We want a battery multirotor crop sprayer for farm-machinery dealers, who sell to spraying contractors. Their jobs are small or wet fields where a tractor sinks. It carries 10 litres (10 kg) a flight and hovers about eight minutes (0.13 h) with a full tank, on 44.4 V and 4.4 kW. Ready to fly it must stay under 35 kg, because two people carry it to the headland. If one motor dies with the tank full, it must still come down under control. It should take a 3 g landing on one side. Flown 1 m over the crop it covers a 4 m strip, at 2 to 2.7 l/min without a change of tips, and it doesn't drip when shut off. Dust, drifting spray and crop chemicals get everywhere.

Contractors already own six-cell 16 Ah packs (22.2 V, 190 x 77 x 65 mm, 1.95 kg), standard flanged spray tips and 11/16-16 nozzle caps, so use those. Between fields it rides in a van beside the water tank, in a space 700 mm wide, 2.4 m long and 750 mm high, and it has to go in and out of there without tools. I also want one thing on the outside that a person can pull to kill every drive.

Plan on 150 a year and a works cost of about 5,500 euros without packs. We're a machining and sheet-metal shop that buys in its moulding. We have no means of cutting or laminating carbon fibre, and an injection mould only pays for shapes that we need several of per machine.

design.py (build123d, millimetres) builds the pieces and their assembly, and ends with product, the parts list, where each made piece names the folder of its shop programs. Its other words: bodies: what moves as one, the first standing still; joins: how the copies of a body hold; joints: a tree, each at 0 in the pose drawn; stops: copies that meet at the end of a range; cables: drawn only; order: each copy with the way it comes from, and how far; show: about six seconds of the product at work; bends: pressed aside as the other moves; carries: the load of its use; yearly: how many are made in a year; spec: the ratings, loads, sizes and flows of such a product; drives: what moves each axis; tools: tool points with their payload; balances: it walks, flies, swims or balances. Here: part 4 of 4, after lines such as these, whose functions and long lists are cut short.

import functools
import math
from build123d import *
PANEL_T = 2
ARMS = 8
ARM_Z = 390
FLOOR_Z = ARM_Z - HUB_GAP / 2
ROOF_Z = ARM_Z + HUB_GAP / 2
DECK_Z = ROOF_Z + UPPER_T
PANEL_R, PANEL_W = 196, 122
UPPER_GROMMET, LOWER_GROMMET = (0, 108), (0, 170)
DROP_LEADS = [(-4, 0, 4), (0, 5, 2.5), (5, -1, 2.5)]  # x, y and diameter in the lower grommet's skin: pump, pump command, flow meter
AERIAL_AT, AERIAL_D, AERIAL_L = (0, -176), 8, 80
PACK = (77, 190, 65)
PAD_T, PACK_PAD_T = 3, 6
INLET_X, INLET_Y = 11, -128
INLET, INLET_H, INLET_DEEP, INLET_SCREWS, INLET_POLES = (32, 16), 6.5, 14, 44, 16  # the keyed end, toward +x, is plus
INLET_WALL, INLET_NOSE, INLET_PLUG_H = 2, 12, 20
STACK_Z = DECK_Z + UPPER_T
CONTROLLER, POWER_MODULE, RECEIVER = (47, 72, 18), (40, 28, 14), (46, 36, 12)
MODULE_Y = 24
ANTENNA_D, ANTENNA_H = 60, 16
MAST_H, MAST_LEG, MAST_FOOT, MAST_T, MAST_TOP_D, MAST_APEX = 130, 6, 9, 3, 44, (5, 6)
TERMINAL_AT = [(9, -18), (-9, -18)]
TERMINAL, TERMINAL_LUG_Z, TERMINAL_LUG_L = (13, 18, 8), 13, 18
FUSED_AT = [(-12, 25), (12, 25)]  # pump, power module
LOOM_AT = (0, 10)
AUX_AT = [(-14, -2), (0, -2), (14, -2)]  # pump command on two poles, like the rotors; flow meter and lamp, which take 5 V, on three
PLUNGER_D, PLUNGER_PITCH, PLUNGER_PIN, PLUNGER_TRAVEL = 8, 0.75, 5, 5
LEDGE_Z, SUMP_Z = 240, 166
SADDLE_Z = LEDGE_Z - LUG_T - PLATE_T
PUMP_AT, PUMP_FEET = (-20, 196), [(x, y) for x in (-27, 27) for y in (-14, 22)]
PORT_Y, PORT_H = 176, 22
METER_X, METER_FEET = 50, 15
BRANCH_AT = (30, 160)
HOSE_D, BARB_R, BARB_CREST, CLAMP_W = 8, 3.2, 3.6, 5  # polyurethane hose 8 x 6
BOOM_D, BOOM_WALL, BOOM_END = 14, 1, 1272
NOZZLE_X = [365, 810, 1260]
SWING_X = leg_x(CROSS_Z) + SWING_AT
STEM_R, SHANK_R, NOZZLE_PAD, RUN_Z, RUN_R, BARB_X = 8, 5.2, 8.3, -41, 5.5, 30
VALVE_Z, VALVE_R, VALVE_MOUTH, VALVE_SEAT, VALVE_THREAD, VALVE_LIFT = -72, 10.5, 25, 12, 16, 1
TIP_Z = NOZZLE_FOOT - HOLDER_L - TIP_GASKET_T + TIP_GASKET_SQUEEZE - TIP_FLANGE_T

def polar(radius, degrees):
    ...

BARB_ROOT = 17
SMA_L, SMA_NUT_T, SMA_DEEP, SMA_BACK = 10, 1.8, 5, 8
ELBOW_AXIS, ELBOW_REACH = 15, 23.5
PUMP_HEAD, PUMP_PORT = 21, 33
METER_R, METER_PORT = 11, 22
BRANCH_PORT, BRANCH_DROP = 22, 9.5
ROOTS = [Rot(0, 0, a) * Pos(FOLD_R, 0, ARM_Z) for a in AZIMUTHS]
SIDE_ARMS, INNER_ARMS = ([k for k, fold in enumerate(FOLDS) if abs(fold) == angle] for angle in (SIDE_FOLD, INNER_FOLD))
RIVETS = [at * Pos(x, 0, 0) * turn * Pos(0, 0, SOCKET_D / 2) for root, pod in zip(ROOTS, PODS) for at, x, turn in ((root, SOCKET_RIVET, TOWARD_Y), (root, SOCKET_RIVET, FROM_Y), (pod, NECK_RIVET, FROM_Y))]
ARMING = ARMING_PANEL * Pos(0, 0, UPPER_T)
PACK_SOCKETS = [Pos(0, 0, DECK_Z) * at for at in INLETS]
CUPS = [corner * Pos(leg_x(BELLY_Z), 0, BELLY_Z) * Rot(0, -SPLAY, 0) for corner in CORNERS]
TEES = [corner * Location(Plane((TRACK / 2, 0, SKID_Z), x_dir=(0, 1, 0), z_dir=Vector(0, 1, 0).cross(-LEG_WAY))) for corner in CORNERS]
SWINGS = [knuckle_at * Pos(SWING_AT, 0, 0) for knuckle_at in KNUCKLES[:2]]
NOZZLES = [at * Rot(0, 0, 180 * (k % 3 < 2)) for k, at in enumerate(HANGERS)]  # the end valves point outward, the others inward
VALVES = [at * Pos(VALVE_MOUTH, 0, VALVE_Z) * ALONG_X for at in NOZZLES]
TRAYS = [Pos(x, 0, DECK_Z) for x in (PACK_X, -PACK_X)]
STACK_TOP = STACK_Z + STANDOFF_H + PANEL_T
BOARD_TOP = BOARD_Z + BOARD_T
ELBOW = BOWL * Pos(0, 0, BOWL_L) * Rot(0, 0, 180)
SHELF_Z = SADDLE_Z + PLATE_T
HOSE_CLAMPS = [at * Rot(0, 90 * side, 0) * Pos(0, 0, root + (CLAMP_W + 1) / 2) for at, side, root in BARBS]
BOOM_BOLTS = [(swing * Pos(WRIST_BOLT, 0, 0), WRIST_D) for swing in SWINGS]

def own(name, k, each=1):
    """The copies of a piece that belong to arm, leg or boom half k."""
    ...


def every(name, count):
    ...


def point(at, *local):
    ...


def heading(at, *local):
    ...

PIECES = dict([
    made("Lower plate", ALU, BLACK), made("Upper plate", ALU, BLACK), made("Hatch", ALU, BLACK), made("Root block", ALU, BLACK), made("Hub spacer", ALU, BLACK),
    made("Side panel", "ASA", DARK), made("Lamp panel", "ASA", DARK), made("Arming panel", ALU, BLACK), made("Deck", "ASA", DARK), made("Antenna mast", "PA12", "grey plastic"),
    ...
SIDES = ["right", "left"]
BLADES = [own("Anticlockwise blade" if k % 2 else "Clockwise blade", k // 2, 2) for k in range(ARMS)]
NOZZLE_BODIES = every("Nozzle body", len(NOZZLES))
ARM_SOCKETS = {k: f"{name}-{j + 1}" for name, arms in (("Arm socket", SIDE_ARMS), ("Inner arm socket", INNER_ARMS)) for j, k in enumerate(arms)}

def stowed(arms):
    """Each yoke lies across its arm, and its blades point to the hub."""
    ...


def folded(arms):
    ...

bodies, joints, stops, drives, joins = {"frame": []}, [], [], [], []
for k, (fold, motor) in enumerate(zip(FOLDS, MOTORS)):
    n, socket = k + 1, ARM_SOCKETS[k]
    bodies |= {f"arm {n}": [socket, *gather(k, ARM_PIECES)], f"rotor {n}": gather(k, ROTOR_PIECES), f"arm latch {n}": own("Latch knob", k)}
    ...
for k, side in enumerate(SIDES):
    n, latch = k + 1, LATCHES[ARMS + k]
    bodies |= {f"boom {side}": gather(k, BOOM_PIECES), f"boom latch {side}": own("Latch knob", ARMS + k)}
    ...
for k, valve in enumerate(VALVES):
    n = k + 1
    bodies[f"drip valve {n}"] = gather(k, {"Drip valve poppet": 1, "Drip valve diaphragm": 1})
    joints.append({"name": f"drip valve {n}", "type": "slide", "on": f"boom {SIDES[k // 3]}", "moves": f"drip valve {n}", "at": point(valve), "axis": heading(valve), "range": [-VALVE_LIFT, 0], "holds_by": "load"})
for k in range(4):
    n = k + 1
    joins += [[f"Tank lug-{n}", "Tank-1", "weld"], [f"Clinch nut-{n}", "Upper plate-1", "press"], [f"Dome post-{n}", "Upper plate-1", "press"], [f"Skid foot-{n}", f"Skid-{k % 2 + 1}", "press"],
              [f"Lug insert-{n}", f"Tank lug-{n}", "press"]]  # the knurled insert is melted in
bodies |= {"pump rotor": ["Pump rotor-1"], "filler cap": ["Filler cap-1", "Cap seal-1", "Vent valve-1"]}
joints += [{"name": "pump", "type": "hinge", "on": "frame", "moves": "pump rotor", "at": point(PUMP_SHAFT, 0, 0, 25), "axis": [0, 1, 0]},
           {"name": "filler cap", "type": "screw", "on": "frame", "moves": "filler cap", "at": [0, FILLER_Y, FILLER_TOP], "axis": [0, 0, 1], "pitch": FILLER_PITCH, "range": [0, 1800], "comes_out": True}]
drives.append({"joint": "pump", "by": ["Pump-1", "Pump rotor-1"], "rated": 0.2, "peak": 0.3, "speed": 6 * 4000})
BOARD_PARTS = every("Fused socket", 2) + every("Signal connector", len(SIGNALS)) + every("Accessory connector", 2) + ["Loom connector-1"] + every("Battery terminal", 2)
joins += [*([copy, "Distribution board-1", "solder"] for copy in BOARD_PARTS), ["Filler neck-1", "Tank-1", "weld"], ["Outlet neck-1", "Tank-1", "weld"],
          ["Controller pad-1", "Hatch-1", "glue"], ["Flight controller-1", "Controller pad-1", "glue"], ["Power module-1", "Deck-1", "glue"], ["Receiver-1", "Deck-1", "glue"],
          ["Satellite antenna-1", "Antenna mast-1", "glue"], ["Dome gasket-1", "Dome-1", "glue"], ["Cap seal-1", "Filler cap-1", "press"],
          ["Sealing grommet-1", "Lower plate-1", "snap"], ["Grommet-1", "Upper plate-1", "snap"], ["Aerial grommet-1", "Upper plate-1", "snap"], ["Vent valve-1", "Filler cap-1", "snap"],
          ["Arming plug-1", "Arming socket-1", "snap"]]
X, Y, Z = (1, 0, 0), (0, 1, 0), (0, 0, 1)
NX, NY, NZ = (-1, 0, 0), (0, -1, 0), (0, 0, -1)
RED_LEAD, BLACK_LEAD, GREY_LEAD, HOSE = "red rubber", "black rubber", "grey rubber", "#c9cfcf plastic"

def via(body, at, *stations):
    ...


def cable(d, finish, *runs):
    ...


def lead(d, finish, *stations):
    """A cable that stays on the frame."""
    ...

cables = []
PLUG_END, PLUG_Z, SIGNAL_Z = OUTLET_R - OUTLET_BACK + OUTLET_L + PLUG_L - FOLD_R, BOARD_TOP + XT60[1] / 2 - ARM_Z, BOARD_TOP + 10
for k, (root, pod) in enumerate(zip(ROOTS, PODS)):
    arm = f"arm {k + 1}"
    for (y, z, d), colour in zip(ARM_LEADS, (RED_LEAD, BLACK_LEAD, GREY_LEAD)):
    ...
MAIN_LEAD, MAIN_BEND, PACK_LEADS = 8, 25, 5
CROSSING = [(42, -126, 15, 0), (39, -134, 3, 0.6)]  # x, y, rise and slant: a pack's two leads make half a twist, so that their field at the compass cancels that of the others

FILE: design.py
PACK_FACE, PLUG_TOP, MAIN_Z = -PACK[1] / 2, INLET_H + INLET_PLUG_H, DECK_Z - INLET_DEEP - MAIN_BEND
LINK_R, LINK_HALF = 147.5, 4.5
for side, tray, socket, terminal in zip((1, -1), TRAYS, PACK_SOCKETS, TERMINAL_AT):
    for pole, colour in ((1, RED_LEAD), (-1, BLACK_LEAD)):  # alike on both packs: plus goes to the plug's keyed end
        (x, y, _), high = point(socket, pole * INLET_POLES / 2, 0, 0), DECK_Z + PLUG_TOP + MAIN_BEND
        reach, ahead, rise, slant = CROSSING[pole == side]
        cables.append(lead(MAIN_LEAD, colour, ((tray.position.X + pole * PACK_LEADS, PACK_FACE, high), NY), ((side * reach, ahead, high + rise), (-side, slant, 0)), ((x, y, DECK_Z + PLUG_TOP), NZ)))
        foot = ((x, y, DECK_Z - INLET_DEEP), NZ)
        if pole == side:  # to the board
            cables.append(lead(MAIN_LEAD, colour, foot, ((x - side, y + MAIN_BEND, MAIN_Z), Y), *(((terminal[0], at, BOARD_TOP + TERMINAL_LUG_Z), Y) for at in (-48, terminal[1] - TERMINAL_LUG_L))))
        else:  # twisted together, to the arming socket
            away = (-1, -0.25 * (side + 1), 0)
            twist = [((*polar(LINK_R + side * out * LINK_HALF, angle), MAIN_Z + side * up * LINK_HALF), (*polar(1, angle - 90), 0)) for angle, out, up in ((238, 1, 0), (219, 0, 1.5), (200, -1, 0))]
            cables.append(lead(MAIN_LEAD, colour, foot, (Vector(x, y, MAIN_Z) + Vector(away).normalized() * MAIN_BEND, away), *twist, (point(ARMING, -side * INLET_POLES / 2, 0, -INLET_DEEP), NX)))
STACK_LOW, STACK_MID, ANTENNA_Z = STACK_Z + PAD_T + 9, STACK_TOP + 7, STACK_TOP + MAST_H + 6
CONTROLLER_END, MODULE_END, RECEIVER_END = CONTROLLER[1] / 2, MODULE_Y + POWER_MODULE[1] / 2, MODULE_Y + RECEIVER[1] / 2
RISER_Y, DROP_Y = UPPER_GROMMET[1], LOWER_GROMMET[1]
DROPS = [((x, DROP_Y + y, FLOOR_Z), NZ) for x, y, _ in DROP_LEADS]
cables += [
    lead(5, GREY_LEAD, ((*LOOM_AT, SIGNAL_Z), Z), ((0, LOOM_AT[1] + 18, SIGNAL_Z + 18), Y), ((-3, RISER_Y - 22, SIGNAL_Z + 10), Y), ((-3, RISER_Y - 1, ROOF_Z), Z), ((-3, RISER_Y - 19, STACK_LOW + 6), NY), ((-3, CONTROLLER_END, STACK_LOW + 3), NY)),
    lead(3.5, RED_LEAD, ((*FUSED_AT[1], BOARD_TOP + 15), Z), ((10, FUSED_AT[1][1] + 13, BOARD_TOP + 28), Y), ((5, RISER_Y - 13, BOARD_TOP + 25), Y), ((4, RISER_Y + 1, ROOF_Z), Z), ((4, RISER_Y - 22, STACK_MID), NY), ((4, MODULE_END, STACK_MID), NY)),
    lead(3, RED_LEAD, ((12, MODULE_END, STACK_MID), Y), ((12, MODULE_END + 20, (STACK_MID + STACK_LOW) / 2), NZ), ((12, CONTROLLER_END, STACK_LOW), NY)),
    lead(3, GREY_LEAD, ((8, -RECEIVER_END, STACK_MID), NY), ((8, -RECEIVER_END - 18, (STACK_MID + STACK_LOW) / 2), NZ), ((8, -CONTROLLER_END, STACK_LOW), Y)),
    lead(3, BLACK_LEAD, ((0, -ANTENNA_D / 2, ANTENNA_Z), NY), ((-3, -44, ANTENNA_Z - 20), NZ), ((-8, -60, STACK_MID - 12), NZ), ((-8, -CONTROLLER_END, STACK_LOW), Y)),
    lead(2, BLACK_LEAD, ((0, -RECEIVER_END, STACK_MID), NY), ((0, AERIAL_AT[1] + 30, STACK_MID - 8), NY), ((*AERIAL_AT, DECK_Z + 10), NZ), ((*AERIAL_AT, FLOOR_Z + SMA_BACK), NZ)),
    lead(2.5, GREY_LEAD, ((*AUX_AT[2], SIGNAL_Z), Z), ((6, -20, SIGNAL_Z + 18), NY), ((0, -60, SIGNAL_Z + 18), NY), ((0, INLET_Y, ARM_Z + 6), NY), ((-4, AERIAL_AT[1], ARM_Z), NY), ((0, -PANEL_R - PANEL_T / 2, ARM_Z), NY)),
    lead(4, RED_LEAD, ((*FUSED_AT[0], BOARD_TOP + 15), Z), ((-12, FUSED_AT[0][1] + 14, BOARD_TOP + 29), Y), ((-12, 90, ARM_Z), Y), ((-4, DROP_Y - 22, ARM_Z - 2), Y), DROPS[0], ((-30, DROP_Y, 346), NX), ((-72, DROP_Y, 306), NZ),
         ((-52, DROP_Y - 4, SHELF_Z + 37), X), ((PUMP_AT[0] - 21, DROP_Y - 4, SHELF_Z + 36), X)),
    lead(2.5, GREY_LEAD, ((*AUX_AT[0], SIGNAL_Z), Z), ((-21, 16, SIGNAL_Z + 20), Y), ((-18, 90, ARM_Z + 10), Y), ((0, DROP_Y - 18, ARM_Z + 3), Y), DROPS[1], ((-30, DROP_Y + 8, 346), NX), ((-70, DROP_Y + 14, 306), NZ),
         ((-53, DROP_Y + 16, SHELF_Z + 37), X), ((PUMP_AT[0] - 21, DROP_Y + 16, SHELF_Z + 36), X)),
    lead(2.5, GREY_LEAD, ((*AUX_AT[1], SIGNAL_Z), Z), ((14, 6, SIGNAL_Z + 20), (1, 1, 0)), ((21, 40, ARM_Z + 15), Y), ((16, 90, ARM_Z), Y), ((5, DROP_Y - 20, ARM_Z - 2), Y), DROPS[2], ((30, DROP_Y, 346), X), ((60, PORT_Y, 314), NZ),
         ((METER_X + 4, PORT_Y, SHELF_Z + PORT_H + 8), NZ)),
]

# Hoses: strainer to pump, pump to meter, meter to tee, tee to each boom half, nozzle to nozzle. They are pushed into the fittings, or over the barbs and clamped.
# The six tips give 1.8 l/min at 0.75 bar and 3 l/min at 2.1 bar, the most that the pump holds; sizes 01 and 02 widen that to 1.2 and 3.5.
PORT_Z, BRANCH_Z = SHELF_Z + PORT_H, SADDLE_Z - BRANCH_DROP


def over(x, *reaches, y=PORT_Y, z=PORT_Z):
    """A hose's stations along a barb of the part at x."""
    return [((x + reach, y, z), X) for reach in reaches]


cables += [
    cable(HOSE_D, HOSE, via("frame", ELBOW, ((ELBOW_REACH, 0, ELBOW_AXIS), X)), via("frame", Location(), ((-112, 70, 135), (-0.3, 0.7, 0.8)), ((-98, PORT_Y - 6, 215), (0.1, 0.3, 1)), *over(PUMP_AT[0], -PUMP_PORT, -PUMP_HEAD))),
    lead(HOSE_D, HOSE, *over(PUMP_AT[0], PUMP_HEAD), *over(METER_X, -METER_R)),
    lead(HOSE_D, HOSE, *over(METER_X, METER_R, METER_PORT), ((METER_X + METER_PORT + 26, PORT_Y + 24, PORT_Z - 14), (0, 1, -0.5)), ((62, PORT_Y + 52, BRANCH_Z), NX), ((BRANCH_AT[0], BRANCH_AT[1] + BRANCH_PORT, BRANCH_Z), NY))]
for k, side in enumerate(SIDES):
    boom, swing, way = f"boom {side}", SWINGS[k], 1 - 2 * k
    first, *others = [x - SWING_X for x in NOZZLE_X]
    cables.append(cable(HOSE_D, HOSE, via("frame", Location(), ((BRANCH_AT[0] + way * BRANCH_PORT, BRANCH_AT[1], BRANCH_Z), (way, 0, 0)), ((way * 105, BRANCH_AT[1] + 6, 172), (way, 0, -1.3))),
                        via(boom, swing, ((50, 12 * way, -105), X), *over(first, -BARB_X, -BARB_ROOT, y=0, z=RUN_Z))))
    cables += [cable(HOSE_D, HOSE, via(boom, swing, *over(a, BARB_ROOT, BARB_X, y=0, z=RUN_Z), (((a + b) / 2, 0, RUN_Z - 26), X), *over(b, -BARB_X, -BARB_ROOT, y=0, z=RUN_Z)))
               for a, b in zip([first, *others], others)]


def put(what, way=None, travel=60, **more):
    return {"put": [what] if isinstance(what, str) else what, **({"from": list(way), "travel": travel} if way else {}), **more}


def group(name, *steps):
    return {"group": name, "steps": list(steps)}


def bolted(bolt, nut, at):
    return [put(bolt, heading(at), 50), put(nut, heading(at, *NZ), 15)]


def a_frame(k, name, knuckle_name):
    """Two legs, their sockets and knuckles, the cross tube and the tank's saddles."""
    steps, bolts = [put(f"Cross tube-{k + 1}")], []
    for j in range(2):
        c, up = 2 * k + j, heading(CUPS[2 * k + j])
        steps += [put(f"{knuckle_name}-{j + 1}", (1 - 2 * j, 0, 0), 40), put(f"Leg-{c + 1}", up, 240), put(f"Leg socket-{c + 1}", up, 50)]
        bolts += [c + 1, c + 5, c + 9]
    outward = (0, 1 - 2 * k, 0)
    return group(name, *steps, put([f"Gear bolt-{n}" for n in bolts], (0, 2 * k - 1, 0), 40), put([f"Gear nut-{n}" for n in bolts], outward, 15), put(own("Tank sleeve", k, 2), NZ, 30), put(own("Tank saddle", k, 2), Z, 20))


def arm_steps(k):
    n, out, rivets = k + 1, heading(ROOTS[k], *X), own("Arm rivet", k, 3)
    inner, outer, bushes = own("Bearing inner ring", k, 2), own("Bearing outer ring", k, 2), own("Arm bush", k, 2)
    riveting = [put(rivet, heading(at), 12) for rivet, at in zip(rivets, RIVETS[3 * k:])]
    return [
        group(f"bell {n}", put(f"Motor bell-{n}"), put(f"Magnet ring-{n}", NZ, 35), put(f"Motor shaft-{n}", Z, 50), put(f"Bearing spring-{n}", NZ, 40), put(f"Shaft spacer-{n}", NZ, 40)),
        group(f"motor {n}", put(f"Motor base-{n}"), put([inner[0], outer[0]], NZ, 15), put([inner[1], outer[1]], Z, 15), put(f"Stator-{n}", Z, 30), put(f"@bell {n}", Z, 45), put(f"Shaft circlip-{n}", NZ, 10)),
        group(f"lid {n}", put(f"Mount lid-{n}"), put(f"Speed controller-{n}", Z, 20)),
        group(f"arm {n}", put(ARM_SOCKETS[k]), put(bushes[0], Z, 15), put(bushes[1], NZ, 15), put(f"Socket cable bush-{n}", out), put(f"Arm tube-{n}", out), *riveting[:2],
              put(f"Motor mount-{n}", out, 45), riveting[2], put(own("Clamp screw", k, 2), Z, 25),
              put(f"@motor {n}", Z, 15), put(own("Motor screw", k, 4), NZ, 50), put(f"Phase lead bush-{n}", NZ, 45), put(f"@lid {n}", NZ, 25), put(own("Lid screw", k, 4), NZ, 15)),
        put(f"Root cable bush-{n}", out, 45), put(f"@arm {n}", out, 40), put(f"Arm pin-{n}", Z, 56), put(f"Pin clip-{n}", out, 20), put([f"Latch body-{n}", f"Latch knob-{n}"], Z, 15), put(f"Motor plug-{n}", out, 15)]


def prop_steps(k):
    """A propeller is built on the bench from two blades paired by weight within 0.05 g, and goes on with four screws."""
    n, washers = k + 1, own("Blade washer", k, 4)
    layers = (own("Blade sleeve", k, 2), own("Blade spring", k, 2), washers[::2], BLADES[k], washers[1::2], f"Prop plate-{n}", own("Nut washer", k, 2), own("Blade nut", k, 2))
    return group(f"propeller {n}", put(f"Prop yoke-{n}"), put(own("Blade bolt", k, 2), NZ, 35), *(put(layer, Z, 25) for layer in layers))


def clamp_steps(first, count):
    return [put(f"Hose clamp-{j + 1}", heading(HOSE_CLAMPS[j]), 13) for j in range(first, first + count)]


def boom_steps(k):
    n, out = k + 1, (1 - 2 * k, 0, 0)
    hangers, screws = own("Nozzle hanger", k, 3), own("Hanger screw", k, 3)
    steps = [put(f"Boom socket-{n}"), put(f"Boom bush-{n}", Z, 15), put(f"Boom tube-{n}", out, 45), *bolted(f"Boom bolt-{n}", f"Boom nut-{n}", BOOM_BOLTS[k][0]),
             *(put(hanger, out, BOOM_END - x + 20) for hanger, x in zip(hangers, NOZZLE_X)), put(screws[::2], Z, 35), put(f"Boom plug-{n}", out, 15)]
    steps += [put(own("Hanger O-ring", k, 3), NZ, 15), put(NOZZLE_BODIES[3 * k:3 * k + 3], NZ, 20)]
    for j in range(3 * k, 3 * k + 3):
        steps += [put(f"Nozzle screw-{j + 1}", heading(NOZZLES[j], *NY), 20), put([f"Drip valve {part}-{j + 1}" for part in ("cap", "poppet", "diaphragm")], heading(VALVES[j]), 20)]
    steps += [put(own(name, k, 3), NZ, 20) for name in ("Holder O-ring", "Tip holder", "Tip gasket", "Spray tip", "Tip cap")]
    return [group(f"barb cap {n}", put(f"Barb cap-{n}"), put(f"Hose clamp-{6 * n}", (-out[0], 0, 0), 15)),
            group(f"boom {n}", *steps, *clamp_steps(6 * k, 5), put(f"@barb cap {n}", out, 15)),
            put(f"@boom {n}", out, 50), put(f"Boom pin-{n}", Z, 28), put(f"Pin clip-{ARMS + n}", (2 * k - 1, 0, 0), 8), put([f"Latch body-{ARMS + n}", f"Latch knob-{ARMS + n}"], Z, 15),
            put(f"Boom stay-{n}", path=[[0, 0, 6], [0, 30, 0], [70 * out[0], 0, 0], [0, 0, -100], [0, 900, 0]]), put(f"Stay clip-{n}", out, 15), put(screws[1], Z, 35)]


def skid_steps(c):
    inner, outer = own("Tee half", c, 2)
    way, back = heading(TEES[c]), heading(TEES[c], *NZ)
    return [put(inner, way, 20), put(outer, back, 20), put(own("Gear bolt", 4 + c, 3), way, 40), put(own("Gear nut", 4 + c, 3), back, 15)]


order = [
    put("Lower plate-1"), put(every("Root block", ARMS) + every("Hub spacer", 8) + every("Stay post", 2) + every("Board standoff", 4), Z), put("Sealing grommet-1", Z, 25),
    put(every("Lower plate screw", 4 * ARMS + 10) + every("Standoff screw", 4), NZ, 15),
    group("board", put("Distribution board-1"), put(every("Motor socket", ARMS) + BOARD_PARTS, Z, 15)), put("@board", Z), put(every("Board screw", 4) + every("Fused plug", 2), Z, 20),
    a_frame(0, "rear frame", "Boom knuckle"), put("@rear frame", NZ, 20), put(every("Leg socket screw", 8), Z, 15),
    group("tank", put("Tank-1"), put(every("Tank lug", 4) + ["Outlet neck-1"], NZ, 20), put(every("Lug insert", 4), NZ, 15), put("Filler neck-1", Z, 15), put("Filler sieve-1", Z, 40),
          put(["Bowl O-ring-1", "Strainer-1"], NZ, 20), put("Strainer bowl-1", NZ), put("Outlet elbow-1", NZ, 15)),
    put("@tank", NY, 560), group("cap", put("Filler cap-1"), put("Cap seal-1", NZ, 20), put("Vent valve-1", Z, 15)), put("@cap", Z, 20),
    a_frame(1, "front frame", "Front knuckle"), put("@front frame", path=[[0, -6, -3], [0, -150, 0]]), put(own("Leg socket screw", 1, 8), Z, 15), put(every("Lug washer", 2), NY, 40),
    group("pump", put("Pump plate-1"), put(["Pump-1", "Pump rotor-1"], Z, 20), put("Flow meter-1", Z, 20), put(every("Pump screw", 4) + every("Fitting screw", 2), NZ, 25), put("Hose tee-1", NZ, 20), put("Fitting screw-3", Z, 15),
          *clamp_steps(12, 4)),
    put("@pump", Y, 200), put(every("Tank bolt", 4), NZ, 40),
    put(every("Skid", 2), NZ, 20), *(step for c in range(4) for step in skid_steps(c)), put(own("Skid foot", 0, 2), Y), put(own("Skid foot", 1, 2), NY),
    *(step for k in range(ARMS) for step in arm_steps(k)), *boom_steps(0), *boom_steps(1),
    group("lamp", put("Lamp panel-1"), put("Status lamp-1", NY, 15), put(every("Lamp screw", 2), Y, 15)), put("Aerial socket-1", Z, 15), put("Aerial nut-1", NZ, 15),
    group("arming", put("Arming panel-1"), put("Arming socket-1", NX, 20), put(every("Arming socket screw", 2), X, 15)),
    put("@lamp", Z), put("@arming", Z), put(every("Side panel", ARMS - 2), Z),  # a bead of neutral silicone closes the panels' edges and tabs
    group("upper plate", put("Upper plate-1"), put(every("Clinch nut", 4) + every("Dome post", 4), NZ, 10), put(["Grommet-1", "Aerial grommet-1"], Z, 10), put(every("Battery socket", 2), Z, 25), put(every("Battery socket screw", 4), NZ, 20)),
    put("@upper plate", Z, 30), put(every("Upper plate screw", 4 * ARMS), Z, 20),
    group("avionics", put("Hatch-1"), put(every("Stack standoff", 4) + ["Controller pad-1"], Z, 25), put(every("Standoff nut", 4), NZ, 20), put("Flight controller-1", Z, 45), put("Deck-1", Z, 30),
          put(["Power module-1", "Receiver-1"], Z, 20), put("Aerial-2", Z, 10), put("Antenna mast-1", Z, 100), put(every("Deck screw", 4) + ["Satellite antenna-1"], Z, 20)),
    put("@avionics", Z, 20), put(every("Hatch screw", 4) + every("Battery tray", 2), Z, 20), put(every("Tray screw", 8), Z, 45), put(every("Battery pad", 2), Z, 30),
    *(step for k in range(ARMS) for step in (prop_steps(k), put(f"@propeller {k + 1}", Z, 15))), put(every("Yoke screw", 4 * ARMS), Z, 30),
    put(every("Battery", 2), Z, 100), put(every("Battery strap", 4), in_place="threaded"), put(every("Battery plug", 2), Z, 20),
    group("dome", put("Dome-1"), put("Dome gasket-1", NZ, 10)), put("@dome", Z, 200), put(every("Thumb screw", 4), Z, 15), put("Aerial-1", NZ, 10), put("Arming plug-1", NX, 15),
]


def spin(turns):
    return {"pump": 360 * turns, **{f"rotor {k + 1}": 360 * turns * (1 if k % 2 else -1) for k in range(ARMS)}}


def parked(turns):
    """Each rotor runs on in its own sense until its yoke lies across its arm."""
    return {f"rotor {k + 1}": spin(turns)[f"rotor {k + 1}"] + stowed([k])[f"rotor {k + 1}"] - 360 * (1 - k % 2) for k in range(ARMS)}


def drip_valves(lift):
    return {f"drip valve {k + 1}": lift for k in range(len(VALVES))}


PAYLOAD_KG, ROTOR_THRUST = 10, 75
product = {
    "name": "Eight-rotor crop spraying drone",
    "yearly": 150,
    "pieces": PIECES,
    "bodies": bodies,
    "joins": joins,
    "joints": joints,
    "stops": stops,
    "bends": [[f"Drip valve diaphragm-{k + 1}", body] for k, body in enumerate(NOZZLE_BODIES)],
    "drives": drives,
    "tools": [{"on": "Tank-1", "at": [0, 0, LEDGE_Z + 40], "payload_kg": PAYLOAD_KG}],
    "balances": True,
    "cables": cables,
    "order": order,
    "show": [
        {"move": spin(1), "seconds": 0.7},
        {"move": spin(7), "seconds": 2.5, "steady": True, "light": True},
        {"move": {**parked(7), **drip_valves(-VALVE_LIFT), **{joint["name"]: PLUNGER_TRAVEL for joint in joints if "latch" in joint["name"]}}, "seconds": 0.6},
        {"move": {**stowed(range(ARMS)), **parked(7)}, "seconds": 0.5},
        {"move": {**folded(INNER_ARMS), **{f"boom fold {side}": 90 for side in SIDES}}, "seconds": 0.9},
        {"move": folded(SIDE_ARMS), "seconds": 0.8},
        {"move": {joint["name"]: 0 for joint in joints if "latch" in joint["name"]}, "seconds": 0.3},
    ],
    "carries": [{"on": ["Tank-1"], "newtons": 9.81 * PAYLOAD_KG}],
    "spec": {
        "grams": 17700,
        "volts": 44.4,
        "watts": 4400,  # hovering with a full tank
        "run_hours": 0.13,
        "loads": [{"on": "Motor base-1", "newtons": ROTOR_THRUST, "way": [0, 0, 1]}],
        "flows": [
            {"of": "water", "bar": 0.03, "in": [0, 0, LEDGE_Z], "out": point(ELBOW, ELBOW_REACH - 2, 0, ELBOW_AXIS), "bore": 4},
            {"of": "water", "bar": 3, "in": point(NOZZLES[2], 2 - BARB_X, 0, RUN_Z), "out": point(NOZZLES[2], 0, 0, TIP_Z), "bore": 1,
             "open": {"drip valve 3": 0}, "shut": {"drip valve 3": -VALVE_LIFT}}],
    },
}
